Our customers run hospitals, bank branches and office lobbies where visitors wait to be told where to go. They want an indoor reception robot with a screen head that greets people and leads them to their destination.

1. Volume is 3,000 a year.
2. It must fit within a 600 mm circle in plan, stand no taller than 1,500 mm and weigh no more than 40 kg.
3. It travels at 1.2 m/s and works ten hours on one charge.
4. It drives on 1:12 ramps, stays put there with the power off, and crosses door sills of 10 mm.
5. At full speed on a level floor, it must stop before a downward stair.
6. The touch screen is at least 9 inches, with its centre 1.0 to 1.35 m above the floor. It turns at least 100° to each side and looks from 10° down to 40° up.
7. A 10 N touch high on the screen must neither tip the robot nor tilt the head, powered or not.
8. No gap at the moving head that a finger can enter may close below 25 mm (ISO 13854).
9. A stop button sits at least 800 mm up. Staff must be able to push the robot away when it is switched off.
10. It mates with our charging dock: two sprung pins, one above the other, at 48 and 64 mm above the floor, 29.4 V and 5 A, with two 38 kHz infrared guide beams. It may arrive 15 mm off to either side.
11. A drink spilt on the body must not reach the electronics.
12. One person changes the battery on site with hex keys.
13. We build service robots. We can order hard tooling, but we have no welding shop, and assembly is by hand.

## Design

**What the numbers ask for**

I plan for 35 kg, or 343 N. A 1:12 ramp pulls with 343/12 = 29 N. The hard case is a tall, light body on a small base: a 10 N touch at 1.3 m makes 13 N m about the floor. Stairs are the other one, because stopping from 1.2 m/s takes about 0.4 m and the robot must see the edge before that.

**Keeping the drive wheels on the floor**

Two driven wheels with casters front and rear turn on the spot. On a rigid plate, the foot of a 1:12 ramp would leave the drive wheels hanging about 7 mm in the air. Sprung drive wheels cure that, but their load changes with travel and the column rocks on the springs.

I choose two rockers. Each carries a drive wheel at its tail and a 65 mm caster at its nose, and pivots 60 mm ahead of the axle. With the caster trailing, its contact is 85 mm ahead of the pivot, so the wheel takes 85/145 = 59% of the pivot's load plus its own weight. That puts about half the robot's weight on the drive wheels. A ramp foot needs 3.6° of nose lift and a wheel on a 10 mm sill about 5.3° of drop. Rubber buffers stop the rocker at 4° and 7°.

The wheels are 140 mm hub motors on a 400 mm track. A 165 mm wheel would meet the skirt: its outer face stands 220 mm out, where the skirt's inside is only 210 mm at that height. Two motors at their rated 3 N m push with 2 × 3/0.07 = 86 N. Spring-applied brakes of 2.5 N m hold 71 N against the ramp's 29 N.

Each rocker is sawn and milled aluminium bar on bronze bushes. A bent steel clevis carries it, squared by two dowels in the 6.35 mm steel chassis plate. The frame bolts together, as there is no welding.

**A column that opens without falling apart**

Moulded shells could carry the head, but removing one for service would then take the robot apart. A central tube would fill the space that computers and speakers need. Two 20 × 40 mm aluminium extrusions, 780 mm long, stand on an aluminium deck over six posts instead. The touch bends them with 10 N × 1.1 m = 11 N m at the foot, under 3 MPa. Their slots also take the side covers' clips, and their end ports take screws.

**Seeing around and seeing stairs**

A 20 mm slot round the body lets a lidar look out at 229 mm. It sits ahead of the uprights and sees about 260°. The wall that hides the uprights blocks the rest, so a rear range sensor covers reversing, which is held to 0.3 m/s.

Four time-of-flight sensors look out through the same slot, 22° down. They meet the floor 737 mm from the axis, at least 510 mm ahead of the casters. The brakes stop the robot at 71/35 = 2.0 m/s², so in 0.36 m, plus 0.03 m for delay. Five sensors under the chassis guard turning and creeping.

**A neck that holds without power**

Pan runs on two 6805 bearings with centres 21 mm apart. The touch acts 0.34 m above their middle, and 3.4 N m/0.021 m gives about 160 N on each. A 10 W motor with 64:1 and a 24:72 gear pair gives 12 mN m × 192 = 2.3 N m before losses; the joint is rated at 1 N m and 90°/s.

For tilt, spur gears would need a brake. A single-start worm with a 4.8° lead angle holds by friction. The head, about 1.4 kg with its centre some 80 mm from the axis, asks for 1.1 N m. A 10 N touch at the very top edge adds 2.1 N m. With 19:1 and 30:1 the motor gives 6.8 N m before losses and roughly 2.4 N m after them, against a rating of 2 N m. A tolerance ring slips at about 6.5 N m, so a forced head does not strip the bronze wheel.

**Making 3,000 a year**

At this volume moulds pay for the covers. The long shells are ABS with 3.6 mm walls so that they fill from one gate. The clipped side covers and those of chest, shoulder, neck and head are PC-ABS, and the neck halves are glass-filled nylon with milled bearing seats. The vent baffles are small mouldings, bonded into their shells. The head frame is die-cast aluminium: one piece joins the tilt arms, the glass and the computer's bosses. Caster bridges, cross brackets and sensor brackets are stamped; the other brackets are laser-cut and bent. Shafts, sleeves and the worm are turned.

**Power, stop and leads**

The dock's 29.4 V suits seven lithium cells in series. The pack holds 25.2 V × 30 Ah = 756 Wh, and at 5 A it refills in about six hours. The stop button has two contacts: one drops the motor relays and lets the brakes close, the other cuts the supply to the wheels' gate drivers. A second button frees the brakes while it is held in.

Looms rise through a grommeted slot in the deck and on up the column. The head's leads pass through the pan sleeve's 18 mm bore, with slack below for the twist. The rear shell's leads part at two in-line plugs.

**Assembly and service**

The chassis is built up from its plate: casters, rockers, boards, battery rack, posts. The deck follows with uprights and lidar, then rim, slot liners, skirts, column tray, neck, covers and head. The battery comes last, just before its hatch. It leaves through the rear hatch after two hatch screws, one plug and two tray screws, sliding out level on its tray. Changing the lidar means taking the column covers and the front skirt off and lifting the slot's roof, which is a workshop job.

**Check against the brief**

- Volume: the processes suit 3,000 a year; not costed.
- Size: met, 540 mm across and about 1,350 mm high.
- Mass: estimated at 35 kg, to be weighed.
- Speed: met, 980°/s on a 70 mm radius is 1.2 m/s.
- Ten hours: to be measured with a new pack, which at an estimated mean of 70 W lasts 756/70 = 10.8 h. With a worn pack it is missed: one that has lost a tenth of its charge lasts 680/70 = 9.7 h. The pack must grow to at least 35 Ah, which lasts 882 × 0.8/70 = 10.1 h with a fifth lost; the mean must be measured before its size is fixed, and its fit on the tray has to be worked out.
- Ramp: met for drive and brakes. Clearance is to be tested: the light ring stands 16 mm over a level floor, but only about 3 mm is left when the drive wheels reach a ramp's foot.
- Sill: to be tested. I estimate a needed friction of about 0.4 for the casters. The drive wheels need more when they start square against the edge: it lies arccos(60/70) = 31° round from their lowest point, and tan 31° = 0.6. A tyre with that grip, or the speed of a run-up, has to be settled before release.
- Stairs: met for a square approach on a dry floor; oblique ones are to be tested. On a 1:12 descent the brakes alone need 0.6 m from full speed, so ramps are marked on the robot's map and it goes down them at no more than 1 m/s.
- Screen and head: met, with 10.1 inches centred at about 1,220 mm, 120° to each side, 45° up and 10° down.
- Touch: met for tipping. About 27 kg rides on the frame, and 268 N × 0.14 m/1.3 m gives 29 N. The worm's hold under vibration is to be tested.
- Finger gap: to be measured, in the powered range and at the hard stop 3° further on, which is reached when the head is forced or the controller fails. A head that bows to 15° would keep an estimated 25.6 mm, only 0.6 mm for scatter, and about 23 mm at its stop. So the controller ends at the brief's 10° and the stop stands at 13°; at 0.9 mm a degree that leaves 25.6 + 2 × 0.9 = 27.4 mm at the stop.
- Stop button: met, at 930 mm.
- Pushing when off: missed once the battery is flat, as the release button works only while it has some charge. The hub brakes need a hand release that works without current and closes when let go, so that the robot cannot roll off on a ramp; how staff reach it has to be worked out.
- Dock: met. The contact bars are centred 48 and 64 mm above the floor and clear for 19 mm to each side, against the 15 mm asked, and two receivers in the rear of the rim read the beams.
- Spill: missed at the microphones, the camera's lenses and the shoulder, otherwise to be tested, and cooling and sound with it. The slot's floor overhangs the skirt and has kerbs round its openings. Bare vents in the rear shell and the head would let a splash in, so a baffle behind each set stands about 8 mm higher than the top slot, and its floor falls outward: by 15° in the column and by 20° in the head, which leaves 20 - 13 = 7° with the head bowed to its stop. On the speaker grilles a splash at 1.5 m/s presses like 1.5²/(2 × 9.81) = 0.115 m of water; the water-repellent cloth behind them is specified to hold back 0.2 m. The six microphone holes in the head's crown are open and lead straight down to their board. They need a watertight acoustic membrane, stuck inside the shell above the gasket, and the microphones have to be tested with it. Round each lens the glass leaves an open ring 1 mm wide, which needs a soft seal. What runs down the neck gathers on its cover's flange, 4 mm below the shoulder's top, and drains into the column through a 1 mm gap. The shoulder cap needs a raised collar there, under a drip edge on the neck cover; their room below the chin has to be worked out.
- Battery change: met with four screws and a plug. The strap's nuts need a spanner, so every spare pack is supplied strapped to its own tray.
- No welding: met.

The weakest spot is a push from behind. About 80 N rests on the rear casters, 0.24 m behind the rocker pivots, so some 15 N at screen height lifts them until the buffers meet. That low force is the price of grip: even with the head turned 120°, a 10 N touch pushes forward with only 5 N. But a knock could swing the column past its buffers and onto someone, so each rocker needs a damper. That need is missed: the damper's force and its place have to be worked out. It also resists a caster that climbs a sill, so the drive wheels' grip there has to be tested with it, as has the push that topples the robot forward. The pan joint has no brake either, so a switched-off head can be turned by hand.

The model that follows has no hand release for the brakes, no dampers, no microphone membrane, no lens seals, no shoulder collar and no larger pack. It must not be released before the hand release, the dampers, the membrane, the seals and the collar are in and the room for the larger pack and the tyre or run-up for sills are settled; the pack itself can come later.

design.py (build123d, millimetres) builds the pieces and their assembly, and ends with product, the parts list, where each made piece names the folder of its shop programs. Its other words: bodies: what moves as one, the first standing still; joins: how the copies of a body hold; joints: a tree, each at 0 in the pose drawn; flexible: thin and springy; stops: copies that meet at the end of a range; couples: gears, screws, belts and cables; rolls: how it runs on the floor; cables: drawn only; order: each copy with the way it comes from, and how far; show: about six seconds of the product at work; along: threaded on before the wire is fixed; in_place: wound, tied or threaded where it sits; yearly: how many are made in a year; spec: the ratings, loads, sizes and flows of such a product; drives: what moves each axis. Part 1 of 5:

FILE: design.py
"""Reception and guide robot: two rockers, each with a hub motor and a front caster, and two rear casters under a bell-shaped base, a round column, and a screen head that pans and tilts."""

import functools
from math import acos, asin, atan, cos, degrees, pi, radians, sin, sqrt, tan

from build123d import *


# ---- Skin. Covers are drawn about the column axis, facing -y, with z from the floor.
WALL = 3
THIN_WALL = 2.5
SHELL_WALL = 3.6  # the two long shells, which fill from one gate
SEAM = 0.2  # each cover stands back this far from a seam
REAR_SEAM = 0.8  # room for the scatter of the brackets that carry the two long shells
CORNER_R, RIB_ROOT_R = 1.3, 0.6  # inside corners of the mouldings
COLUMN_R = 102
FLARE_Z = 468  # the column starts to flare here
FLARE_R = 450
SKIRT_ANGLE = 34
BASE_R = 270
RIM_Z = 25
RIM_FOOT_R = 266
RIM_ROUND = 4
SKIRT_Z = 77
SLOT_FLOOR_TOP, SLOT_TOP = 219, 239
SLOT_FLOOR_Z = SLOT_FLOOR_TOP - THIN_WALL
SKIRT_TOP = SLOT_FLOOR_Z - SEAM
SKIRT_LIP_R = 168
SKIRT_HALF_ANGLE = 52
FIELD_W, FIELD_Z, FIELD_R, FIELD_DEPTH = 152, 162, 12, 0.8  # the sunk field under the slot
SHOULDER_Z = 1000
CAP_TOP = 1040
CAP_TOP_R = 76
CAP_LAND = 1.8  # in place of a feather edge
CAP_BORE_R = 51
NECK_R = 28.5
FLANK_EDGE = [(39.5, 230), (44.5, 275), (48, 328), (47.5, 380), (45, 437), (37.5, 586), (32.5, 690), (29, 765), (25.5, 803), (16, 825), (0, 830)]  # half angle, height
CHEST_EDGE = [(79, 1004), (67, 982), (59, 962), (49, 926), (39, 888), (27, 864), (14, 854), (0, 852)]
NECKLINE_W, NECKLINE_DEPTH = 4, 1.8  # the bevel round the chest panel
WINDOW_W, WINDOW_H, WINDOW_R, WINDOW_Z, WINDOW_Y = 92, 22, 8, 958, 84
WINDOW_T = 1.5
SILL_DROP = 17
BUTTON_D, BUTTON_Z, BUTTON_Y = 28, 900, 99
HALO_D, HALO_T = 40, 1.5
SENSOR_D, SENSOR_Z, SENSOR_Y = 32, 372, 104
STOP_Z, STOP_Y = 930, 96
RELEASE_D, RELEASE_Z = 22, 882  # held in, it frees the wheel brakes
PANEL_THREAD = 16  # M16 x 1 panel fittings in holes of 16.2 (IEC 60947-5-1)
VENT_ZS = (450, 805)
BAFFLE_W, BAFFLE_T, BAFFLE_Y, BAFFLE_RISE = 62, 2, 82, 5.5  # hoods behind the vents; their middle lies this far above that of the vents
CLOTH_W, CLOTH_T = 58, 0.3  # behind the speaker grilles
BOSS_D, PILOT_D, SMALL_PILOT_D = 7, 2.8, 2.3  # for 3.5 and 2.9 thread-forming screws
CLEAR = {2: 2.4, 3: 3.4, 3.5: 4, 4: 4.5, 5: 5.5, 6: 6.6}  # clearance holes, ISO 273 medium
CLINCH_HOLE, STANDOFF_HOLE = 5.4, 4.2
EYE_D, EYE_Z, EYE_ANGLES = 11, 50, (-49, -20.5, 0, 20.5, 49)  # infrared sensors that see feet

# ---- Rim, light ring and dock panel
FLANGE_R = 249
FIX_R = 240
TOWER_R, TOWER_TOP = 245, 90
END_BOSS_ANGLES = (-25, 25)
SIDE_BOSS_ANGLES = (-32, 0, 32)
SKIRT_ANGLES = [*END_BOSS_ANGLES, *[turn + a for turn in (90, 270) for a in SIDE_BOSS_ANGLES]]
HATCH_ANGLES = [180 + a for a in END_BOSS_ANGLES]
TOWER_ANGLES = SKIRT_ANGLES + HATCH_ANGLES
INSERT_D, INSERT_L = 5, 8
RING_TURNS = (45, 135, 225, 315)
RING_EAR_ANGLES = (-27, 27)
RIM_SCREW_ANGLES = [turn + a for turn in RING_TURNS for a in RING_EAR_ANGLES]
RING_R, RING_W, RING_H, RING_WALL = 257, 14, 9, 2
LIGHT_LEAD_ANGLE = 167
DOCK_W, DOCK_FOOT, DOCK_Z, DOCK_Y = 160, 34, 56, 254
DOCK_SCREW_X, DOCK_SWITCH_X = 39, 57
DOCK_TOP = SKIRT_Z - 0.8  # room for the vestiges of its gate and the hatch's
SWITCH_WELL, SWITCH_WELL_X = (38, 24), 52.5
CONTACT_WELL, CONTACT_Y = (60, 31), 264  # the contacts stand ahead of switch and socket
CONTACT_L, CONTACT_W, CONTACT_T, CONTACT_PITCH, CONTACT_HOLES = 56, 10, 1.52, 16, 44
CONTACT_SLEEVE, CONTACT_WASHER, WAVE_WASHER = (3.2, 6, THIN_WALL), (3.2, 9, 0.8), (3.2, 7, 0.5)  # brass sleeves take force and current through the panel; the wave washer is pressed flat from 1 high
LUG_T, LUG_REACH, LUG_L = 0.8, 7.5, 8
EYE_THREAD, EYE_THREAD_L, EYE_L, EYE_HOLE = 8, 12, 18, 8.2  # M8 x 1 barrels (IEC 60947-5-2)
BEACON_ANGLES = (-159.5, 159.5)  # receivers of the dock's two beams
CLIFF_SPOTS = [(238, -65), (238, -9), (238, 9), (238, 65), (212, 180)]  # radius and angle of the sensors that look at the floor

# ---- Far cliff sensors, which look out through the slot at the floor 737 from the column's axis
FAR_CLIFF_ANGLES, FAR_CLIFF_DIP = (-20, 20, -160, 160), 22
FAR_CLIFF, FAR_CLIFF_HOLES = (20, 26, 12), 15
SENSOR_BRACKET_R, SENSOR_BRACKET_W, SENSOR_SHELF, SENSOR_FOOT, SENSOR_BOSS_H = 95, 28, 24, 10, 10
SENSOR_BRACKET_PATH = [(-SENSOR_FOOT - 6, 0), (0, 0), (SENSOR_SHELF * cos(radians(FAR_CLIFF_DIP)), -SENSOR_SHELF * sin(radians(FAR_CLIFF_DIP)))]
BEAM_NOTCH_R, BEAM_NOTCH_W = 126, 24

# ---- Chassis and running gear
SHEET_T, SHEET_R = 1.52, 1.6
CHASSIS_R, CHASSIS_T = 261, 6.35
CHASSIS_Z = RIM_Z + WALL
CHASSIS_TOP = CHASSIS_Z + CHASSIS_T
POST_D, POST_L = 14, 157.4
POSTS = [(sx * x, y) for sx in (1, -1) for x, y in ((80, -108), (100, 0), (102, 100))]  # the battery's tray passes between the rear pair
DECK_R, DECK_T = 186, 4.76
DECK_Z = CHASSIS_TOP + POST_L
DECK_TOP = DECK_Z + DECK_T
WHEEL_D, WHEEL_W, TRACK = 140, 40, 400
WHEEL_WELL, EDGE_BREAK = (WHEEL_W + 8, WHEEL_D - 2, 8), 0.3  # the outline, wells and holes of the chassis plate are chamfered underneath
AXLE_D, AXLE_FLATS, AXLE_L = 16, 13, 65
END_THREAD, END_DRILL = 15, 19  # depths of the tapped holes in posts and uprights
CASTER_ANGLE, CASTER_HEAD, CASTER_TRAIL, CASTER_HOLES, CASTER_PLATE_T = 36, 20, 15, 32, 4
CASTER_D, CASTER_R, CASTER_ROOM = 50, 207, 85  # both pairs stand as far out as they can swivel inside the light ring
FRONT_CASTER_D, FRONT_CASTER_R, FRONT_CASTER_ROOM, FRONT_ROOM_SHIFT = 65, 198, 105, 1.5
CASTER_H = CASTER_D + CASTER_HEAD
CARRIER_X, CARRIER_W, CARRIER_H, CARRIER_SLOT = 152, 30, 40, 12.8  # a rocker: the drive wheel at its tail, a front caster at its nose
CARRIER_TAIL, CARRIER_NOSE = 26, 118  # from the axle
CARRIER_TOP = FRONT_CASTER_D + CASTER_HEAD
CARRIER_STEP = CARRIER_TOP - (WHEEL_D - AXLE_FLATS) / 2 - CARRIER_SLOT
PIVOT_LEAD, PIVOT_Z = 60, CARRIER_TOP - CARRIER_H / 2  # this far ahead of the axle, it keeps half of the weight on the drive wheels over the whole travel
ROCK_UP, ROCK_DOWN = 4, 7  # degrees that the nose rises and falls
PIVOT_BUSH, PIVOT_BUSH_L, BUSH_FLANGE_T, BUSH_PLAY = (10, 13, 16), 10, 1.5, 0.04  # bore, body, flange
PIVOT_END_PLAY = 0.7
PIVOT_SLEEVE = (5.2, PIVOT_BUSH[0] - BUSH_PLAY, CARRIER_W + 2 * BUSH_FLANGE_T + PIVOT_END_PLAY)
SLEEVE_CHAMFER, SEAT_CHAMFER = 0.4, 0.4
CLEVIS_L, CLEVIS_HOLES, CLEVIS_NUT_HOLE = 44, 26, 6.4  # for an M5 clinch nut; the sleeve's end bears on the ear round it, with the screw tightened to 6 N m
DOWEL, DOWEL_PROUD = (4, 8), 3  # ISO 2338
CLEVIS_DOWELS, CLEVIS_DOWEL_HOLE = [(8 * end, 16 * end) for end in (1, -1)], 4.2  # they square the rocker: its wheel runs straight and its caster swivels clear of the well
CLEVIS_T, CLEVIS_R, CLEVIS_H = 3.04, 3.2, PIVOT_Z - CHASSIS_TOP + 11
CLEVIS_X = PIVOT_SLEEVE[2] / 2 + CLEVIS_T
CLEVIS_PATH = [(-CLEVIS_X, CLEVIS_H), (-CLEVIS_X, 0), (CLEVIS_X, 0), (CLEVIS_X, CLEVIS_H)]
CASTER_ARM_T, CASTER_ARM_EDGE, CASTER_ARM_LEAD, CASTER_ARM_HOLES = 6.35, 9, 96, (26, 16)
BUFFER_D, BUFFER_H, BUFFER_STUD = 12, 5, 6
CLAMP_T, CLAMP_HOLES = 4.76, (30, 16)
CLAMP_Z = (WHEEL_D + AXLE_FLATS) / 2
BRIDGE_T, BRIDGE_R, BRIDGE_W, BRIDGE_HOLES = 3.04, 3.2, 44, (134, 24)
BRIDGE_H = CASTER_H - CHASSIS_TOP
BRIDGE_PATH = [(-76, 0), (-46, 0), (-46, BRIDGE_H), (46, BRIDGE_H), (46, 0), (76, 0)]
BATTERY, BATTERY_Y = (130, 190, 75), 20
BATTERY_SOCKET, BATTERY_SOCKET_X, BATTERY_SOCKET_Z = (20, 8, 12), 46, 50  # XT60, on the face toward the hatch
RACK_T, RACK_L, RACK_Y, RACK_TOP = 1.9, 186, -5, 90  # the battery's tray slides out level, over rim and power board
RACK_H = RACK_TOP - RACK_T - CHASSIS_TOP
RACK_PATH = [(-90, 0), (-70, 0), (-70, RACK_H), (70, RACK_H), (70, 0), (90, 0)]
RACK_WINDOW, RACK_SIDE_WINDOW = (104, 124), (130, 28)
RACK_SCREWS = [(x, y) for x in (-82, 82) for y in (-80, 70)]
RACK_PINS, RACK_PIN_D, RACK_PIN_NECK, RACK_PIN_THREAD = [(-50, -88), (50, -88)], 7, 2, 7  # DIN 923 M5
PAD_T, PAD_SQUEEZED = 5, 3.5
BATTERY_Z = RACK_TOP + SHEET_T + PAD_SQUEEZED
STRAP_W, STRAP_HOLES = 60, (36, 212)
STRAP_H = PAD_SQUEEZED + BATTERY[2]
STRAP_PATH = [(-114, 0), (-96, 0), (-96, STRAP_H), (96, STRAP_H), (96, 0), (114, 0)]
BATTERY_TRAY_L, BATTERY_TRAY_Y = 324, 64
BATTERY_TRAY_PATH = [(-67.5, 20), (-67.5, 0), (67.5, 0), (67.5, 20)]
BATTERY_TRAY_SCREWS = [(-30, 217), (30, 217)]  # in the mouth of the hatch
GRIP, GRIP_Y = (90, 24), 195
DOCK_BRACKET_T, DOCK_BRACKET_W, DOCK_BRACKET_Y = 1.9, 92, DOCK_Y - THIN_WALL
DOCK_BRACKET_H = RACK_TOP - CHASSIS_TOP
DOCK_BRACKET_PATH = [(-26, 0), (0, 0), (0, DOCK_BRACKET_H), (-44, DOCK_BRACKET_H)]
DOCK_FOOT_HOLES = [(-17, -30), (-17, 30)]
LIDAR_D, LIDAR_Y, LIDAR_HOLES = 76, -100, 40
LOOM_Y, LOOM_HOLE = 40, (60, 22)
EAVES, KERB_W, KERB_H = 1.5, 1.6, 2.5  # what is spilt into the slot runs off over the skirt
SLOT_FEET = (64, 32)
TRUNK, TRUNK_R, TRUNK_Y = (172, 100), 16, 14
TRUNK_SCREWS = [(sx * x, y) for sx in (1, -1) for x, y in ((20, -25), (70, 50))]

# ---- Column frame
UPRIGHT_X, UPRIGHT_W, UPRIGHT_D, UPRIGHT_L = 55, 20, 40, 780
T_SLOT = [(3.1, -1), (3.1, 1.8), (5.5, 1.8), (5.5, 3.4), (2.9, 6)]  # half width and depth of a 6 mm T-slot, 20 series
FRAME_X = UPRIGHT_X + UPRIGHT_W / 2
CROSS_W, CROSS_X, CROSS_Y = 24, 38, 70
CROSS_H = CROSS_Y - UPRIGHT_D / 2 - SHEET_T
CROSS_PATH = [(-FRAME_X, 0), (-CROSS_X, 0), (-CROSS_X, CROSS_H), (CROSS_X, CROSS_H), (CROSS_X, 0), (FRAME_X, 0)]
FRONT_FIX_X, FRONT_FIX_ZS, CHEST_FIX_Z = 28, (470, 815), 885
FRONT_ROW, FIX_FLOAT = 5, 1.5  # a shell hangs by its upper screws; its lower ones lie in slots this much longer than wide
FRONT_BOSS_ZS, CHEST_BOSS_Z = (FRONT_FIX_ZS[0] - FRONT_ROW, FRONT_FIX_ZS[1] + FRONT_ROW), CHEST_FIX_Z + FRONT_ROW
REAR_FIX_X, REAR_FIX_ZS = 16, (500, 850)
SNAP_ZS, SNAP_W, SNAP_CATCH = (400, 580, 760), 12, 0.75
TRAY_Z, TRAY_H, TRAY_PITCH, TRAY_SLOT, TRAY_SLOT_Y = 660, 270, 240, (44, 12), -14
COMPUTER_Z, COMPUTER_HOLES = 585, (72, 92)
AMPLIFIER_Z, AMPLIFIER_HOLES = 675, (52, 32)
NECK_BOARD_Z = 742
SPEAKER_ZS, SPEAKER_DEPTH, SPEAKER_FEET, SPEAKER_HOLES = (600, 725), 58, 28, 52
BUTTON_PLUG, BUTTON_PLUG_Z, SENSOR_PLUG, SENSOR_PLUG_Z = (16, 26, 12), 884, (12, 22, 10), 405  # the rear shell's leads part here
SERVICE_LOOP = 120  # how far they hang below their plugs
CAP_FIX_X, CAP_FIX_Z = 77, 1012
CAMERA_DIP, CAMERA_HOLES, CAMERA_DROP = 15, 50, 14
CAMERA_BRACKET_Y, CAMERA_BRACKET_W, CAMERA_FOOT = -60, 76, (17, 60)
CAMERA_BRACKET_PATH = [(24 * sin(radians(CAMERA_DIP)), 24 * cos(radians(CAMERA_DIP))), (0, 0), (23, 0)]

# ---- Pan joint
NECK_PLATE_Z = DECK_TOP + UPRIGHT_L
PLATE_T = 3.04
NECK_PLATE_TOP = NECK_PLATE_Z + PLATE_T
CAP_BRACKET_W, CAP_BRACKET_H = 34, CAP_FIX_Z - NECK_PLATE_TOP - SHEET_T  # cap and neck both stand on the neck plate
CAP_BRACKET_PATH = [(17, -CAP_BRACKET_H), (0, -CAP_BRACKET_H), (0, 0), (-19, 0)]
PAN_BEARING = (25, 37, 7)  # 6805
PAN_SPACER = 14
PAN_STACK = 2 * PAN_BEARING[2] + PAN_SPACER
HOUSING_FLANGE_R, HOUSING_FLANGE_T, HOUSING_BOLT_R = 35, 6, 26.5
PAN_DOWEL, PAN_DOWEL_ANGLES = DOWEL, (-60, 60)  # with the motor's reamed pilot hole they set the gears' centres
DOWEL_FLOAT = 1  # the second dowel lies in a slot that points at the first, this much longer than wide
FIT = 0.02  # reamed this much over for a slip fit, and under for a press fit
RETAINER_L, RETAINER_THREAD, RETAINER_PITCH = 14, 24, 1.5
RETAINER_R, RETAINER_LIP = 22, 1.5
MODULE, BACKLASH, MOULDED_BACKLASH = 1, 0.04, 0.16
PAN_TEETH, PINION_TEETH, GEAR_W, GEAR_WEB = 72, 24, 8, 3
PAN_MOTOR_Y = MODULE * (PAN_TEETH + PINION_TEETH) / 2
SPIGOT_D, SPIGOT_RISE, SPIGOT_L, SPIGOT_HOLES = 45, 19, 24, (10.5, 19.5)
SPIGOT_Z = NECK_PLATE_Z + SPIGOT_RISE
SLEEVE_PILOT_D, SLEEVE_BORE = 28.5, 18
GEAR_BOLT_R, GEAR_RECESS_D = 19, 64
PINION_HUB_D, PINION_HUB_L = 14, 6
PAN_STOP_ANGLES, PAN_STOP_L = (-145, 145), 7  # the gear's lug meets them 4 degrees past the range
MOTOR_D, MOTOR_SHAFT_D, MOTOR_SHAFT_L, MOTOR_FLAT, MOTOR_HOLES, MOTOR_PILOT_D = 25, 4, 15, 1.5, 17, 7
PAN_MOTOR_L, TILT_MOTOR_L = 66, 58
ENCODER_POST_L, PAN_ENCODER_Y = 45, -30  # the sensor lies 2 outside the magnet's rim and 2.5 under it, in about 60 mT all round
PAN_MAGNET = (20, 40, 6)

# ---- Tilt joint; heights in the neck count from the tilt axis
TILT_Y, TILT_Z = -17, 1137  # as far as the hard stop the chin stays 25 from neck and shoulder (ISO 13854, finger)
TILT_POSE, TILT_UP, TILT_DOWN, PAN_RANGE = 15, 45, 10, 120
STEM_R = SPIGOT_D / 2 + WALL
KNUCKLE_R, KNUCKLE_X, LEAD_EXIT_D = 43, 29, 13
KNUCKLE_SCREWS = [(TILT_Y - 16, z) for z in (-23, 23)]
WORM_SIDE_SCREWS = [(TILT_Y + 36.5, -2), (TILT_Y + 18.5, 31.5)]
KNUCKLE_DOWEL, KNUCKLE_DOWEL_DEPTH, KNUCKLE_DOWELS = (3, 10), 5.5, [(TILT_Y + 5, z) for z in (-22, 22)]
TILT_BEARING, TILT_BEARING_X = (8, 22, 7), 19  # 608
WHEEL_TEETH, WHEEL_RIM_D, WORM_PITCH_D, WORM_THREAD_L = 30, 33, 12, 22
WORM_LEAD = pi * MODULE
WORM_Y = TILT_Y + (MODULE * WHEEL_TEETH + WORM_PITCH_D) / 2
WORM_FOOT, WORM_TOP, WORM_SCREW_Z = -42, 22, -36
LOWER_BUSH, UPPER_BUSH = (10, 13, 16), (5, 8, 11)  # bore, body, flange
LOWER_BUSH_Z, UPPER_BUSH_Z, WORM_BUSH_L, SHELF_T = -22, 16, 5, 3.2
BUSH_CRUSH = 0.04  # a bush is this much larger than its seat
MOTOR_PLATE_Z, MOTOR_TAB_W = -47, 10
MOTOR_FLOAT = 1  # the motor rides this far up and down with the worm, so that the bushes take all of the thrust
TILT_SEAT_D, TILT_SHAFT_X, TILT_FLAT_X, TILT_FLATS = 10, 47, 30.5, 6
WHEEL_HUB_D, WHEEL_HUB_L = 16, 9
CLUTCH_SEAT_D, CLUTCH_L = 8.5, 14  # a tolerance ring that slips at about 6.5 N m, before a hand can strip the wheel
CLIP_GROOVE_D, CLIP_GROOVE_W = 8, 1.1  # DIN 6799
TILT_STOP_R, TILT_STOP_D, TILT_OVERRUN = 19, 8, 3
TILT_ENCODER_X, TILT_ENCODER_R, TILT_MAGNET_T = -17.6, 19, 3
COVER_Z, COVER_TOP, COVER_FLANGE_R = 1033.5, TILT_Z - KNUCKLE_R + 0.2, 54

# ---- Head: x across, y up the face, z toward the visitor, from the tilt axis
HEAD_W, HEAD_H, HEAD_R, HEAD_Y = 184, 264, 32, 74
FACE_Z, FRAME_Z = 62, 48
HEAD_RIM_Z = FRAME_Z - 0.6  # the shell seats on its bosses; the seam has room for the gate's vestige
HEAD_DRAFT, HEAD_ROUND = 4, 20
HEAD_BACK = [(-70, -39), (15, -44), (220, -19)]  # the crown of the back
NECK_SLOT_W, NECK_SLOT_TOP, NECK_SLOT_DRAFT, CHEEK_TOP = 61, 22, 1, -27
THROAT_Y, THROAT_WALL, THROAT_LEAN, WIPER_Y, WIPER_Z = -28.5, 2, 18, -18, 42
GLASS_T, GLASS_INSET, GLASS_ROOM = 1.1, 3, 0.6
TAPE_T, POCKET, POCKET_R = 0.5, (148, 243), 4  # the glass is taped to the land round the display's pocket
LAND_Z = FACE_Z - GLASS_T - TAPE_T
DISPLAY, DISPLAY_Y = (143, 228, 4.5), 68
LENS_Y, LENSES = 190, [(-52, 6), (0, 8), (27, 7), (45, 5)]  # x, diameter
CAMERA_BAR_HOLES, LENS_ROOM = 72, 1
ARM_X, ARM_W, ARM_T, ARM_FOOT_L, ARM_FOOT_T = 41, 20, 10, 36, 6
TILT_PAD_Y, TILT_PAD_Z = 13, 40
TILT_PADS = [(sx * ARM_X, sy * TILT_PAD_Y) for sx in (1, -1) for sy in (1, -1)]
HEAD_BOSS_Z = 42
SHELL_BOSSES = [(sx * 58, y) for sx in (1, -1) for y in (-27, 165)]
HEAD_COMPUTER_Y, HEAD_COMPUTER_HOLES = 112, (90, 56)
HEAD_BAFFLE_RISE, HEAD_BAFFLE_Z = 7.5, -13
COMPUTER_BOSSES = [(sx * HEAD_COMPUTER_HOLES[0] / 2, HEAD_COMPUTER_Y + sy * HEAD_COMPUTER_HOLES[1] / 2) for sx in (1, -1) for sy in (1, -1)]
MIC_RING_R, MIC_COUNT, MIC_REACH, MIC_GASKET_T, MIC_PORT_D = 16, 6, 20, 4, 1.5
MIC_BRACKET_W, MIC_BRACKET_Y, MIC_FOOT = 80, 192.2, (20, 40)
MIC_BRACKET_PATH = [(28 * sin(radians(HEAD_DRAFT)), 28 * cos(radians(HEAD_DRAFT))), (0, 0), (27, 0)]
MIC_BOSSES = [(sx * MIC_FOOT[1] / 2, MIC_BRACKET_Y - MIC_FOOT[0]) for sx in (1, -1)]

# ---- Circuit boards: outline, hole pattern and the places of their sockets
PCB_T, PCB_HOLE, PCB_ROUND = 1.6, 3.2, 2
STANDOFF_L, MIC_STANDOFF_L = 12, 8
POWER_BOARD = dict(size=(124, 92), holes=(114, 82), battery=(-40, -37), left=(42, -37), right=(42, -25), socket=(-53, -29), dock=(-53, 28), switch=(-43, 38), stop=(-27, 40), release=(-16, 33), column=(6, 38), control=(36, 40),
                   left_brake=(-34, 27), right_brake=(54, 27))
DRIVER_BOARD = dict(size=(60, 80), holes=(51, 71), power=(0, -8), phases=(0, 34), halls=(-10, -35), control=(11, -35))
CONTROL_BOARD = dict(size=(100, 100), holes=(90, 90), power=(-13, 44), left=(20, -31), right=(-20, -31), data=(44, 10), light=(24, 43), ranges=[(-44, 5), (-44, 18)],
                     eyes=[(-44, -21), (-22, -44), (0, -44), (22, -44), (44, -21)], cliffs=[(-44, -10), (-11, -44), (11, -44), (44, -10), (-34, 44)], beacons=[(-44, 31), (44, 31)],
                     far_cliffs=[(-34, -22), (34, -22), (-34, 27), (34, 20)])
NECK_BOARD = dict(size=(76, 90), holes=(66, 80), power=(-18, -38), computer=(4, -38), amplifier=(20, -39), pan=(-16, 39), tilt=(2, 39), head=(20, 38), pan_encoder=(-33, 10), tilt_encoder=(33, 10))
ENCODER_BOARD = dict(size=(28, 24), holes=(20, 0), lead=(0, -7.5), chip=(0, 8))
MIC_BOARD = dict(size=(78, 44), holes=(68, 0), lead=(26, 18))


# ================================================================ Shared features
ON = (Align.CENTER, Align.CENTER, Align.MIN)
UNDER = (Align.CENTER, Align.CENTER, Align.MAX)
CUT = Mode.SUBTRACT
UP, DOWN, FRONT, BACK, LEFT, RIGHT = (0, 0, 1), (0, 0, -1), (0, -1, 0), (0, 1, 0), (1, 0, 0), (-1, 0, 0)


def slope(angle):
    return tan(radians(angle))


def around(radius, angle):
    """A point in plan, at an angle from the front toward +x."""
    return radius * sin(radians(angle)), -radius * cos(radians(angle))


def corners(width, height):
    """A centred pattern of four holes, or of two if one pitch is 0."""
    return [(x, y) for x in sorted({-width / 2, width / 2}) for y in sorted({-height / 2, height / 2})]


def facing(origin, way):
    """A place whose z axis points that way; its x axis is the robot's, or y for a sideways one."""
    return Plane(origin, x_dir=(0, 1, 0) if way[0] else (1, 0, 0), z_dir=way).location


def peg(origin, way, diameter, length, draft=0.75):
    """A round boss or well that widens from its origin by the draft."""
    return Solid.make_cone(diameter / 2, diameter / 2 + length * slope(draft), length, Plane(facing(origin, way)))


def rod(origin, way, diameter, length):
    return Solid.make_cylinder(diameter / 2, length, Plane(facing(origin, way)))


def pad(origin, way, width, height, radius, length, draft=1.5, drop=0):
    """A rib or pocket that widens from its origin by the draft; drop slopes its lower side further."""
    more = length * slope(draft)
    with BuildPart() as solid:
        for depth, grow, fall in ((0, 0, 0), (length, more, drop)):
            with BuildSketch(Plane(facing(origin, way)).offset(depth)):
                with Locations((0, -fall / 2)):
                    if radius:
                        RectangleRounded(width + 2 * grow, height + 2 * grow + fall, radius + grow)
                    else:
                        Rectangle(width + 2 * grow, height + 2 * grow + fall)
        loft(ruled=True)
    return solid.part


def section(points, plane=Plane.YZ):
    """A closed sketch through (u, v) corners; a third number rounds that corner."""
    with BuildSketch() as sketch:
        Polygon(*[p[:2] for p in points], align=None)
        for u, v, radius in (p for p in points if len(p) == 3):
            fillet(sketch.vertices().sort_by_distance((u, v, 0))[0], radius)
    return plane * sketch.sketch


def folded(path, thickness=SHEET_T, radius=SHEET_R):
    """The section in XZ of a bent sheet whose underside follows the path; the metal lies to its left."""
    points = [Vector(p) for p in path]
    ways = [(b - a).normalized() for a, b in zip(points, points[1:])]
    under, over = [], []
    for point, before, after in zip(points, [ways[0], *ways], [*ways, ways[-1]]):
        mitre = (before + after).rotate(Axis.Z, 90) * thickness / (1 + before.dot(after))
        turn = before.cross(after).Z
        radii = [(), ()] if abs(turn) < 1e-6 else [(radius + thickness,), (radius,)][:: 1 if turn > 0 else -1]
        under.append((point.X, point.Y, *radii[0]))
        over.append((point.X + mitre.X, point.Y + mitre.Y, *radii[1]))
    return section(under + over[::-1], Plane.XZ)


TAP_DRILL = {3: 2.5, 4: 3.3, 5: 4.2, 6: 5}


def tapped(origin, way, size, thread, drilled):
    """A blind tapped hole with its drill point."""
    core = TAP_DRILL[size] / 2
    with BuildPart() as hole:
        revolve(section([(0, 0), (size / 2, 0), (size / 2, thread), (core, thread), (core, drilled), (0, drilled + core * slope(31))]), Axis.Z)
    return facing(origin, way) * hole.part


def involute(pitch, radius):
    """The angle that a 20 degree flank has turned through at a radius."""
    pressure = acos(min(pitch * cos(radians(20)) / radius, 1))
    return tan(pressure) - pressure


def gear_outline(teeth, backlash=BACKLASH):
    """Involute teeth, 20 degrees, with one tooth on +x."""
    pitch = MODULE * teeth / 2
    base, root, tip = pitch * cos(radians(20)), pitch - 1.25 * MODULE, pitch + MODULE
    half = lambda r: (pi * MODULE / 2 - backlash) / (2 * pitch) + involute(pitch, pitch) - involute(pitch, r)
    point = lambda r, a: (r * cos(a), r * sin(a))
    start = max(base, root)
    radii = [start + (tip - start) * k / 4 for k in range(5)]
    with BuildSketch() as sketch:
        with BuildLine() as line:
            for side in (-1, 1):
                Spline([point(r, side * half(r)) for r in radii])
                if root < start:
                    Line(point(root, side * half(root)), point(start, side * half(start)))
            ThreePointArc(point(tip, -half(tip)), (tip, 0), point(tip, half(tip)))
            ThreePointArc(point(root, half(root)), point(root, pi / teeth), point(root, 2 * pi / teeth - half(root)))
            tooth = line.edges()
            add([edge.rotate(Axis.Z, 360 * k / teeth) for k in range(1, teeth) for edge in tooth])
        make_face()
    return sketch.face()


# ================================================================ Skin
def flare_radius(z, inset=0):
    return COLUMN_R + FLARE_R - sqrt((FLARE_R + inset) ** 2 - (FLARE_Z - z) ** 2)


@functools.cache
def column(inset=0, bottom=SLOT_TOP - 6, top=SHOULDER_Z + 2):
    """The column and its flare, inset from the skin."""
    point = lambda z: (flare_radius(z, inset), z)
    with BuildPart() as body:
        with BuildSketch(Plane.YZ):
            with BuildLine():
                ThreePointArc(point(bottom), point((bottom + FLARE_Z) / 2), point(FLARE_Z))
                Polyline(point(FLARE_Z), (COLUMN_R - inset, top), (0, top), (0, bottom), point(bottom))
            make_face()
        revolve(axis=Axis.Z)
    return body.part


EDGE_STEPS = [0.5 + 0.5 * (k / 24) * (0.3 + 0.7 * abs(k / 24)) for k in range(-24, 25)]


def along_edge(edge, grow):
    """Angles and heights along a panel's edge; grow moves the edge outward."""
    curve = Edge.make_spline([Vector(COLUMN_R * radians(a), z) for a, z in edge + [(-a, z) for a, z in edge[-2::-1]]])
    outward = -90 if edge[-1][1] > edge[0][1] else 90
    points = [curve.position_at(s) + curve.tangent_at(s).rotate(Axis.Z, outward) * grow for s in EDGE_STEPS]
    return [(degrees(p.X / COLUMN_R), p.Y) for p in points]


def sector(edge, grow):
    """All that lies within a panel's edge, seen from the column axis."""
    wires = []
    for depth in (5, 200):
        spots = [Vector(depth * slope(angle), -depth, z) for angle, z in along_edge(edge, grow)]
        wires.append(Wire([Edge.make_spline(spots, parameters=EDGE_STEPS), Edge.make_line(spots[-1], spots[0])]))
    return Solid.make_loft(wires, ruled=True)


def neckline_bevel():
    """A wedge that runs along the chest panel's edge, a quarter wider than the bevel at each side."""
    near, far, low, high = SEAM - NECKLINE_W / 4, SEAM + 1.25 * NECKLINE_W, COLUMN_R - 1.25 * NECKLINE_DEPTH, COLUMN_R + NECKLINE_DEPTH / 4
    rails = [[(*around(radius, angle), z) for angle, z in along_edge(CHEST_EDGE, grow)] for grow, radius in ((near, low), (far, high), (near, high))]
    return Solid.make_loft([Wire.make_polygon(triangle) for triangle in zip(*rails)])


def under_skin(feature):
    """A boss, rib or well, trimmed where it runs into the column's wall."""
    return feature & column(WALL / 2)


def half_column(rib_heights, seam=SEAM):
    """Half of the column's wall between the flanks, with crescent ribs and the well of a range sensor."""
    with BuildPart() as shell:
        add(column(0, SLOT_TOP, SHOULDER_Z - SEAM))
        add(column(SHELL_WALL), mode=CUT)
        for z in rib_heights:
            add(under_skin(pad((0, -62, z), FRONT, 220, 1.2, 0, 45, 0.6) - rod((0, 30, z - 5), UP, 242, 10)))
        split(bisect_by=Plane.XZ.offset(seam), keep=Keep.TOP)
        for turn in (90, -90):
            add(Rot(Z=turn) * sector(FLANK_EDGE, SEAM), mode=CUT)
        add(under_skin(sensor_well(THIN_WALL)))
        add(sensor_well(), mode=CUT)
        add(rod((0, -90, SENSOR_Z), FRONT, PANEL_THREAD + 0.2, 20), mode=CUT)
    return shell.part


def sensor_well(grow=0):
    return peg((0, grow - SENSOR_Y, SENSOR_Z), FRONT, SENSOR_D + 1 + 1.6 * grow, 24, 14)


def window_well(grow=0):
    return pad((0, grow - WINDOW_Y, WINDOW_Z + 0.2 * grow), FRONT, WINDOW_W + 2 * grow, WINDOW_H + 1.6 * grow, WINDOW_R + 0.8 * grow, 20 + grow, 2, SILL_DROP * (1 + grow / 20))


def button_well(grow=0):
    return peg((0, grow + HALO_T - BUTTON_Y, BUTTON_Z), FRONT, HALO_D + 1 + 2 * grow, 10, 3)


def release_well(grow=0):
    return peg((0, grow - STOP_Y, RELEASE_Z), FRONT, RELEASE_D + 1 + 2 * grow, 12, 3)


def stop_well(grow=0):
    return peg((0, grow - STOP_Y, STOP_Z), FRONT, 40 + 1.6 * grow, 14, 14)


def rear_screw_wells(grow=0):
    return [peg((x, grow - CROSS_Y - THIN_WALL, z), FRONT, 9.5 + 1.6 * grow, 40, 1) for x in (-REAR_FIX_X, REAR_FIX_X) for z in REAR_FIX_ZS]


def add_front_bosses(heights):
    """Cored bosses that the screws of the cross brackets go into."""
    spots = [(x, -CROSS_Y, z) for x in (-FRONT_FIX_X, FRONT_FIX_X) for z in heights]
    add([under_skin(peg(spot, FRONT, BOSS_D, 35, 0.6)) for spot in spots])
    add([peg(spot, FRONT, PILOT_D, 25, -0.55) for spot in spots], mode=CUT)


def make_front_shell():
    with BuildPart() as shell:
        add(half_column((540, 630, 720, 790)))  # ribs
        add(sector(CHEST_EDGE, SEAM), mode=CUT)
        add(neckline_bevel(), mode=CUT)
        add_front_bosses(FRONT_BOSS_ZS)
    return shell.part


def make_rear_shell():
    with BuildPart() as shell:
        add(half_column((540, 660, 775, 901, 975), REAR_SEAM))
        add([under_skin(well) for well in (stop_well(THIN_WALL), release_well(THIN_WALL), *rear_screw_wells(THIN_WALL))])
        add([stop_well(), release_well(), *rear_screw_wells()], mode=CUT)
        with BuildSketch(Plane.XZ.offset(60)):
            with Locations((0, STOP_Z), (0, RELEASE_Z)):
                Circle(PANEL_THREAD / 2 + 0.1)
            with Locations([(x, REAR_FIX_ZS[0]) for x in (-REAR_FIX_X, REAR_FIX_X)]):
                SlotCenterToCenter(FIX_FLOAT, CLEAR[4], rotation=90)
            with Locations([(x, REAR_FIX_ZS[1]) for x in (-REAR_FIX_X, REAR_FIX_X)]):
                Circle(CLEAR[4] / 2)
            for row in range(-3, 4):  # speaker grilles
                with Locations([(0, z + 7 * row) for z in SPEAKER_ZS]):
                    SlotOverall(2 * round(sqrt(25**2 - (7 * row) ** 2)), 3)
            with Locations([(x, z + 7 * row) for x in (-21, 0, 21) for z in VENT_ZS for row in range(-2, 3)]):  # air in and out
                SlotOverall(18, 3)
        extrude(amount=60, mode=CUT)
    return shell.part


def vent_baffle(place, skin, height, length, drop):
    """A hood behind vents, trimmed to the inside of their shell: open at its top, with a floor that falls outward."""
    with BuildPart() as hood:
        add(place * pad((0, 0, 0), UP, BAFFLE_W + 2 * BAFFLE_T, height, 0, length, drop=drop))
        add(place * pad((0, BAFFLE_T + 5, BAFFLE_T), UP, BAFFLE_W, height + 10, CORNER_R, length, drop=drop), mode=CUT)
        add(skin, mode=Mode.INTERSECT)
    return hood.part


def make_lower_vent_baffle():
    return vent_baffle(facing((0, -BAFFLE_Y, VENT_ZS[0] + BAFFLE_RISE), FRONT), column(SHELL_WALL), 37, 20, 5)


def make_upper_vent_baffle():
    return vent_baffle(facing((0, -BAFFLE_Y, VENT_ZS[1] + BAFFLE_RISE), FRONT), column(SHELL_WALL), 37, 20, 5)


def make_chest_panel():
    with BuildPart() as panel:
        add(column(0, SLOT_TOP, SHOULDER_Z - SEAM))
        add(column(WALL), mode=CUT)
        add(sector(CHEST_EDGE, -SEAM), mode=Mode.INTERSECT)
        for well in (window_well(THIN_WALL), button_well(THIN_WALL)):
            add(under_skin(well))
            fillet(panel.edges(Select.NEW), CORNER_R)
        add([window_well(), button_well()], mode=CUT)
        with BuildSketch(Plane.XZ.offset(75)):
            with Locations((0, WINDOW_Z)):
                RectangleRounded(WINDOW_W - 8, WINDOW_H - 6, WINDOW_R - 3)
            with Locations((0, BUTTON_Z)):
                Circle(PANEL_THREAD / 2 + 0.1)
        extrude(amount=30, mode=CUT)
        add_front_bosses([CHEST_BOSS_Z])
    return panel.part


def make_chest_window():
    with BuildPart() as window:
        with BuildSketch():
            RectangleRounded(WINDOW_W - 0.6, WINDOW_H - 0.6, WINDOW_R - 0.3)
        extrude(amount=WINDOW_T)
    return window.part


def make_button_halo():
    """An opal disc under the chest button, which its ring light sets aglow."""
    return ring(PANEL_THREAD + 0.2, HALO_D, HALO_T)


def make_flank():
    lip_x, lip_t = UPRIGHT_D / 4 + T_SLOT[1][0], T_SLOT[1][1]
    with BuildPart() as arm:  # clips behind the lip of the upright's T-slot, and is pinched free from inside
        add(pad((lip_x + SNAP_CATCH - 1, 5 - FRAME_X, 0), FRONT, 2, SNAP_W, 0, 55, 0.55))
        notch = [(lip_x - 0.1, -FRAME_X), (lip_x + 2, -FRAME_X), (lip_x + 2, lip_t + 0.1 - FRAME_X), (lip_x - 0.1, lip_t + 0.1 - FRAME_X)]
        lead_in = [(lip_x - 0.4, 5.1 - FRAME_X), (lip_x + SNAP_CATCH + 0.2, 2.1 - FRAME_X), (lip_x + 2, 5.1 - FRAME_X)]
        for cut in (notch, lead_in):
            extrude(section(cut, Plane.XY), amount=SNAP_W, both=True, mode=CUT)
        mirror(about=Plane.YZ)
    with BuildPart() as flank:
        add(column(0, SLOT_TOP, SHOULDER_Z - SEAM))
        add(column(WALL), mode=CUT)
        add(sector(FLANK_EDGE, -SEAM), mode=Mode.INTERSECT)
        add([under_skin(Pos(Z=z) * clip) for z in SNAP_ZS for clip in arm.solids()])
    return flank.part


def cap_body(inset=0, bottom=SHOULDER_Z + SEAM):
    """The shoulder's cone, inset from the skin."""
    lean = (COLUMN_R - CAP_TOP_R) / (CAP_TOP - SHOULDER_Z - CAP_LAND)
    radius = lambda z: COLUMN_R - lean * (z - SHOULDER_Z - CAP_LAND) - inset * sqrt(1 + lean**2)
    top = CAP_TOP - inset
    with BuildPart() as body:
        revolve(section([(0, bottom), (radius(bottom), bottom), (radius(top), top, 5 - inset), (0, top)]), Axis.Z)
    return body.part


def make_shoulder_cap():
    lip = COLUMN_R - SHELL_WALL - SEAM
    with BuildPart() as cap:
        add(cap_body())
        add(rod((0, 0, SHOULDER_Z), UP, 2 * COLUMN_R, 50), mode=Mode.INTERSECT)
        add(cap_body(WALL, SHOULDER_Z - 1), mode=CUT)
        revolve(section([(lip - 1.8, SHOULDER_Z - 5), (lip - 0.15, SHOULDER_Z - 5), (lip, SHOULDER_Z + SEAM), (COLUMN_R - 1, SHOULDER_Z + SEAM), (lip - 2, SHOULDER_Z + 6.5)]), Axis.Z)  # centres the shells
        add(rod((0, 0, SHOULDER_Z), UP, 2 * CAP_BORE_R, 50), mode=CUT)
        for x in (-CAP_FIX_X, CAP_FIX_X):
            add(peg((x, 0, CAP_FIX_Z), UP, BOSS_D, 30, 0.6) & cap_body(WALL / 2))
            add(peg((x, 0, CAP_FIX_Z), UP, PILOT_D, 20, -0.55), mode=CUT)
    return cap.part


def skirt_radius(z, inset=0):
    angle = radians(SKIRT_ANGLE)
    return COLUMN_R + FLARE_R + (FLARE_Z - z) * tan(angle) - (FLARE_R + inset) / cos(angle)


def skirt_height(radius, inset=0):
    return (skirt_radius(0, inset) - radius) / slope(SKIRT_ANGLE)


@functools.cache
def bell(inset=0, bottom=SKIRT_Z - 1, lip_round=0):
    """The skirt's cone with its rounded hem, inset from the skin."""
    knee, top = BASE_R - 0.3 - inset, SKIRT_TOP - inset
    lip = (skirt_radius(top, inset), top, *([lip_round] if lip_round else []))
    with BuildPart() as body:
        revolve(section([(0, bottom), (BASE_R - inset, bottom), (knee, skirt_height(knee, inset), 12 - inset), lip, (0, top)]), Axis.Z)
    return body.part


def skirt(half_angle, boss_angles, rib_angles):
    """One panel of the skirt, with ribs, and bosses that stand on the rim's towers."""
    downhill = Vector(0, -sin(radians(SKIRT_ANGLE)), -cos(radians(SKIRT_ANGLE)))
    with BuildPart() as rib:
        faces = []
        for half, trim, drop in ((0.95, 0, 0), (0.65, 1, 14)):
            ends = [(-r, skirt_height(r, WALL / 2) - drop) for r in (196 + trim, 258 - trim)]
            outline = Face(Wire.make_polygon([(-half, *ends[0]), (half, *ends[0]), (half, *ends[1]), (-half, *ends[1])]))
            faces.append(outline.fillet_2d(half - 0.25, outline.vertices()))
        loft(faces, ruled=True)
    with BuildPart() as panel:
        add(bell(0, SKIRT_Z + SEAM))
        add(bell(WALL, lip_round=WALL), mode=CUT)
        add(rod((0, 0, 0), UP, 2 * SKIRT_LIP_R, SKIRT_TOP + 1), mode=CUT)
        for side in (1, -1):  # the seam faces lean in, for draft
            normal = Vector(side, 0, 0).rotate(Axis((0, 0, 0), downhill), -3 * side)
            seam = Plane((-side * SEAM, -skirt_radius(SKIRT_TOP), SKIRT_TOP), z_dir=normal)
            split(bisect_by=Plane(Rot(Z=side * half_angle) * seam.location), keep=Keep.BOTTOM)
        add([Rot(Z=angle) * rib.part for angle in rib_angles])
        fillet(panel.edges(Select.NEW), RIB_ROOT_R)
        for angle in boss_angles:
            foot = (*around(TOWER_R, angle), TOWER_TOP)
            add(peg(foot, UP, BOSS_D, 40, 0.6) & bell(WALL / 2))
            add(peg(foot, UP, PILOT_D, 23, -0.55), mode=CUT)
    return panel.part


END_RIB_ANGLES = (-42, -14, 14, 42)


def skirt_field(grow=0):
    with BuildPart() as field:
        with BuildSketch(Plane.XY.offset(FIELD_Z - WALL)) as outline:
            Rectangle(FIELD_W + 2 * grow, BASE_R, align=(Align.CENTER, Align.MAX))
            Circle(skirt_radius(FIELD_Z) + grow, mode=Mode.INTERSECT)
            fillet(outline.vertices().group_by(Axis.Y)[0], FIELD_R + grow)
        extrude(amount=SLOT_TOP - FIELD_Z)
        add(bell(FIELD_DEPTH + grow), mode=CUT)
    return field.part


def make_skirt_panel():
    with BuildPart() as panel:
        add(skirt(SKIRT_HALF_ANGLE, END_BOSS_ANGLES, END_RIB_ANGLES))
        add(skirt_field(), mode=CUT)
    return panel.part


def hatch_wells(grow=0):
    return [peg((*around(TOWER_R, angle), TOWER_TOP + THIN_WALL - grow), UP, 9 + 1.6 * grow, 50, 1) for angle in END_BOSS_ANGLES]


def make_battery_hatch():
    with BuildPart() as hatch:  # the rear of the skirt, screwed on from outside
        add(skirt(SKIRT_HALF_ANGLE, (), END_RIB_ANGLES))
        add([well & bell(WALL / 2) for well in hatch_wells(THIN_WALL)])
        fillet(hatch.edges(Select.NEW), CORNER_R)
        add(hatch_wells(), mode=CUT)
        add([rod((*around(TOWER_R, angle), TOWER_TOP), UP, CLEAR[4], 5) for angle in END_BOSS_ANGLES], mode=CUT)
    return hatch.part


def make_side_skirt():
    return skirt(90 - SKIRT_HALF_ANGLE, SIDE_BOSS_ANGLES, (-24, 24))


@functools.cache
def bowl(inset=0, top=SKIRT_Z + 1):
    """The rim's outside, inset from the skin."""
    radius = RIM_FOOT_R + (BASE_R - RIM_FOOT_R) * (top - RIM_Z) / (SKIRT_Z - RIM_Z)
    with BuildPart() as body:
        revolve(section([(0, RIM_Z + inset), (RIM_FOOT_R - inset, RIM_Z + inset, RIM_ROUND - inset), (radius - inset, top), (0, top)], Plane.XZ), Axis.Z)
    return body.part


def tower_wells(grow=0):
    tops = {angle: TOWER_TOP - (INSERT_L if angle in HATCH_ANGLES else THIN_WALL) * (1 - grow / THIN_WALL) for angle in TOWER_ANGLES}
    return [peg((*around(TOWER_R, angle), top), DOWN, 9 + 1.8 * grow, top - RIM_Z - grow / 2, 1) for angle, top in tops.items()]


def dock_notch(side, grow):
    return pad((0, side * BASE_R, DOCK_FOOT - grow), UP, DOCK_W + 2 * grow, 60, 0, 50, 2)


def rim_moulding():
    screws = [around(FIX_R, angle) for angle in RIM_SCREW_ANGLES]
    with BuildPart() as rim:
        add(bowl(0, SKIRT_Z - SEAM))
        add(rod((0, 0, 0), UP, 2 * (BASE_R - SEAM), SKIRT_Z), mode=Mode.INTERSECT)  # an upright land for the gate
        add(bowl(WALL), mode=CUT)
        with BuildSketch(Plane.XY.offset(RIM_Z)):  # the flange keeps a tab at each screw and tower
            Circle(FLANGE_R)
            with Locations(screws + [around(TOWER_R, angle) for angle in TOWER_ANGLES]):
                Circle(12, mode=CUT)
            with Locations(screws):
                Circle(CLEAR[5] / 2)  # wide, for the shrinkage of so large a ring
            with Locations(around(RING_R, LIGHT_LEAD_ANGLE)):
                Circle(2.5)
        extrude(amount=WALL, mode=CUT)
        add(tower_wells(THIN_WALL))
        add(tower_wells(), mode=CUT)
        add([rod((*around(TOWER_R, angle), TOWER_TOP), DOWN, CLEAR[3.5], 5) for angle in SKIRT_ANGLES], mode=CUT)
        add([rod((*around(TOWER_R, angle), TOWER_TOP), DOWN, INSERT_D, INSERT_L) for angle in HATCH_ANGLES], mode=CUT)
        add(dock_notch(1, SEAM), mode=CUT)
    return rim.part


def on_rim(angle):
    """A sensor's place, square to the rim's wall."""
    lean = (BASE_R - RIM_FOOT_R) / (SKIRT_Z - RIM_Z)
    return Rot(Z=angle) * Pos(0, -RIM_FOOT_R - lean * (EYE_Z - RIM_Z), EYE_Z) * Rot(X=90 + degrees(atan(lean)))


EYES_AT, BEACONS_AT = ([on_rim(angle) for angle in angles] for angles in (EYE_ANGLES, BEACON_ANGLES))


def make_base_rim():
    with BuildPart() as rim:
        add(rim_moulding())
        add([place * rod((0, 0, 1), DOWN, EYE_HOLE, WALL + 2) for place in EYES_AT + BEACONS_AT], mode=CUT)
    return rim.part


def dock_wells(grow=0):
    wells = [(0, CONTACT_Y, CONTACT_WELL), (-SWITCH_WELL_X, DOCK_Y, SWITCH_WELL), (SWITCH_WELL_X, DOCK_Y, SWITCH_WELL)]
    pockets = [pad((x, grow - y, DOCK_Z), FRONT, width + 2 * grow, height + 2 * grow, 4 + grow, 25) for x, y, (width, height) in wells]
    return [pocket.fillet(CORNER_R, pocket.edges().group_by(Axis.Y)[-1]) for pocket in pockets]

def make_dock_panel():
    with BuildPart() as hollow:
        add(bowl(THIN_WALL))
        shallow, *deep = dock_wells(THIN_WALL)
        add(deep, mode=CUT)
        fillet(hollow.edges(Select.NEW), CORNER_R)
        add(shallow, mode=CUT)
    with BuildPart() as panel:
        add(bowl(0, DOCK_TOP))
        add(dock_notch(-1, -SEAM), mode=Mode.INTERSECT)
        add(dock_wells(), mode=CUT)
        add(hollow.part, mode=CUT)
        with BuildSketch(Plane(facing((0, 10 - DOCK_Y, DOCK_Z), FRONT))):
            with Locations(corners(CONTACT_HOLES, CONTACT_PITCH)):
                Circle(CONTACT_SLEEVE[1] / 2 + 0.1)
            with Locations(corners(2 * DOCK_SCREW_X, 0)):
                Circle(CLEAR[4] / 2)
            with Locations((-DOCK_SWITCH_X, 0)):
                Rectangle(19.2, 12.9)  # cut-out of a 21 x 15 rocker switch
            with Locations((DOCK_SWITCH_X, 0)):
                Circle(4.1)  # M8 charge socket
        extrude(amount=30, mode=CUT)
    return panel.part


def make_light_ring():
    """A quarter of the opal channel that lights the floor."""
    inner, outer, foot = RING_R - RING_W / 2, RING_R + RING_W / 2, RIM_Z - RING_H
    ears = [around(FIX_R, angle) for angle in RING_EAR_ANGLES]
    with BuildPart() as ring:
        revolve(section([(inner, RIM_Z), (inner + 0.3, foot, 2.5), (outer - 0.3, foot, 2.5), (outer, RIM_Z)]), Axis.Z)
        add([rod((*ear, RIM_Z), DOWN, 23, RING_WALL) for ear in ears])
        add([rod((*ear, RIM_Z), DOWN, CLEAR[4], RING_WALL) for ear in ears], mode=CUT)
        inner, outer, foot = inner + RING_WALL, outer - RING_WALL, foot + RING_WALL
        revolve(section([(inner, RIM_Z), (inner + 0.2, foot, 0.8), (outer - 0.2, foot, 0.8), (outer, RIM_Z)]), Axis.Z, mode=CUT)
        for side in (1, -1):
            end = Plane((-side * SEAM, 0, RIM_Z), z_dir=(side, 0, -slope(2)))
            split(bisect_by=Plane(Rot(Z=side * 45) * end.location), keep=Keep.BOTTOM)
    return ring.part


def slot_floor_wells(grow=0):
    foot = DECK_TOP + THIN_WALL - grow
    return [peg((x, y, foot), UP, 9 + 1.6 * grow, SLOT_FLOOR_TOP - foot - grow / 4, 1) for x, y in corners(*SLOT_FEET)]


def frame_openings():
    """Ways for the uprights and the looms through both slot liners."""
    with BuildSketch(Plane.XY.offset(DECK_TOP)) as sketch:
        with Locations(corners(2 * UPRIGHT_X, 0)):
            RectangleRounded(UPRIGHT_W + 1, UPRIGHT_D + 1, 1)
        with Locations((0, LOOM_Y)):
            SlotOverall(*LOOM_HOLE)
    return sketch.sketch


def make_slot_floor():
    with BuildPart() as liner:
        add(rod((0, 0, SLOT_FLOOR_Z), UP, 2 * (skirt_radius(SKIRT_TOP) + EAVES), THIN_WALL))
        add(peg((0, LIDAR_Y, SLOT_FLOOR_TOP), UP, LIDAR_D + 3 + 2 * KERB_W, KERB_H, -3))  # kerbs round the lidar and the trunk
        for grow, draft, mode in ((2 * SEAM + KERB_W, -3, Mode.ADD), (2 * SEAM, 3, CUT)):
            add(pad((0, TRUNK_Y, SLOT_FLOOR_TOP), UP, TRUNK[0] + 2 * grow, TRUNK[1] + 2 * grow, TRUNK_R + grow, KERB_H, draft), mode=mode)
        add([Rot(Z=turn) * pad((0, -149, DECK_TOP), UP, 1.4, 36, 0, SLOT_FLOOR_Z - DECK_TOP, 0.75) for turn in (20, 60, 120, 160, 200, 240, 300, 340)])  # ribs that stand on the deck
        add(slot_floor_wells(THIN_WALL))
        add(slot_floor_wells(), mode=CUT)
        add([rod((x, y, DECK_TOP), UP, CLEAR[4], 5) for x, y in corners(*SLOT_FEET)], mode=CUT)
        add([peg((x, y, SLOT_FLOOR_Z - 9), UP, BOSS_D, 10) for x, y in TRUNK_SCREWS])
        add([peg((x, y, SLOT_FLOOR_TOP), DOWN, PILOT_D, 12, -0.55) for x, y in TRUNK_SCREWS], mode=CUT)
        add(peg((0, LIDAR_Y, SLOT_FLOOR_Z), UP, LIDAR_D + 2.8, 10, 2), mode=CUT)
        extrude(frame_openings(), amount=30, mode=CUT)
    return liner.part


def trunk(inset=0):
    """The wall that hides the uprights, behind the lidar."""
    foot = SLOT_FLOOR_TOP + inset
    return pad((0, TRUNK_Y, foot), UP, TRUNK[0] - 2 * inset, TRUNK[1] - 2 * inset, TRUNK_R - inset, SLOT_TOP + THIN_WALL - foot, 2)


SENSOR_BRACKETS_AT = [Rot(Z=angle - 90) * Pos(SENSOR_BRACKET_R, 0, SLOT_TOP + THIN_WALL + SENSOR_BOSS_H) for angle in FAR_CLIFF_ANGLES]
SENSOR_FOOT_HOLES = [(-SENSOR_FOOT, y) for _, y in corners(0, FAR_CLIFF_HOLES)]
SENSOR_SEAT = Rot(Y=FAR_CLIFF_DIP) * Pos(SENSOR_SHELF - FAR_CLIFF[0] / 2, 0, SHEET_T)


def make_slot_roof():
    with BuildPart() as liner:
        add(rod((0, 0, SLOT_TOP), UP, 2 * flare_radius(SLOT_TOP + THIN_WALL, SHELL_WALL + SEAM), THIN_WALL))
        add(trunk())
        fillet(liner.edges(Select.NEW).filter_by_position(Axis.Z, SLOT_TOP - 1, SLOT_TOP + 1), CORNER_R)
        fillet(liner.edges().group_by(Axis.Z)[0], CORNER_R + THIN_WALL)
        add(trunk(THIN_WALL), mode=CUT)
        fillet(liner.faces().filter_by(Plane.XY).sort_by(Axis.Z)[1].edges(), CORNER_R)
        fillet(liner.faces().sort_by(Axis.Z)[-1].inner_wires()[0].edges(), CORNER_R + THIN_WALL)
        add([rod((x, y, SLOT_FLOOR_TOP), UP, CLEAR[3.5], 5) for x, y in TRUNK_SCREWS], mode=CUT)
        for boss in pattern(SENSOR_BRACKETS_AT, SENSOR_FOOT_HOLES):  # for the far cliff sensors, with a notch for each beam
            add(peg(boss.position, DOWN, 6, SENSOR_BOSS_H))
            add(peg(boss.position, DOWN, SMALL_PILOT_D, SENSOR_BOSS_H, -0.55), mode=CUT)
        add([Rot(Z=angle) * pad((0, -BEAM_NOTCH_R - 25, SLOT_TOP), UP, BEAM_NOTCH_W, 50, 3, THIN_WALL, 3) for angle in FAR_CLIFF_ANGLES], mode=CUT)
        extrude(frame_openings(), amount=30, mode=CUT)
    return liner.part


def make_neck_cover():
    bore, height = STEM_R + 0.15, COVER_TOP - COVER_Z
    lean, foot = height * slope(0.55), SPIGOT_Z + SPIGOT_HOLES[1] - COVER_Z
    with BuildPart() as cover:
        collar = [(bore, 0), (bore + 0.25, foot), (bore + THIN_WALL - 0.25, foot), (bore + THIN_WALL, 0, CORNER_R)]
        revolve(section([*collar, (COVER_FLANGE_R, 0), (COVER_FLANGE_R, THIN_WALL), (NECK_R + 0.2, THIN_WALL, 1), (NECK_R + 0.2 - lean, height), (bore + lean, height)]), Axis.Z)
        extrude(section([(-4.2, foot), (4.2, foot), (3.9, foot + 3.85, 2), (-3.9, foot + 3.85, 2)]), amount=NECK_R + 1, both=True, mode=CUT)  # notches that sit on the stem's upper screws
    return cover.part


def face_pad(z, way, inset, length, draft):
    """The head's outline, inset, widening from z by the draft."""
    return pad((0, HEAD_Y, z), way, HEAD_W - 2 * inset, HEAD_H - 2 * inset, HEAD_R - inset, length, draft)


@functools.cache
def hull(inset=0):
    """The back of the head, inset from the skin."""
    back = [(y, z + inset) for y, z in HEAD_BACK]
    with BuildPart() as body:
        with BuildSketch(Plane.XY.offset(FRAME_Z)):
            with Locations((0, HEAD_Y)):
                RectangleRounded(HEAD_W - 2 * inset, HEAD_H - 2 * inset, HEAD_R - inset)
        extrude(amount=-100, taper=HEAD_DRAFT)
        with BuildSketch(Plane.YZ):
            with BuildLine():
                ThreePointArc(*back)
                Polyline(back[2], (back[2][0], -80), (back[0][0], -80), back[0])
            make_face()
        extrude(amount=HEAD_W, both=True, mode=CUT)
        fillet(body.faces().sort_by(Axis.Z)[0].edges(), HEAD_ROUND - inset)
    return body.part


def head_screw_wells(grow=0):
    return [peg((x, y, HEAD_BOSS_Z - THIN_WALL + grow), DOWN, 7.5 + 1.4 * grow, 95, 1) for x, y in SHELL_BOSSES]


MIC_BRACKET_AT = Plane((0, MIC_BRACKET_Y, HEAD_BOSS_Z), x_dir=FRONT, z_dir=DOWN).location
MIC_SHELF_AT = Pos(0, MIC_BRACKET_Y, HEAD_BOSS_Z) * Rot(X=-90 - HEAD_DRAFT) * Pos(Y=MIC_REACH)
MIC_BOARD_AT = MIC_SHELF_AT * Pos(Z=MIC_STANDOFF_L - SHEET_T)
MICS = [around(MIC_RING_R, 30 + 360 * k / MIC_COUNT) for k in range(MIC_COUNT)]


def cheeks(grow):
    """The neck's slot has side walls up to the knuckle, which keep fingers out of the head."""
    return pad((0, CHEEK_TOP - 30, FRAME_Z), DOWN, NECK_SLOT_W + 2 * grow, 60, 0, 100, NECK_SLOT_DRAFT, 4)
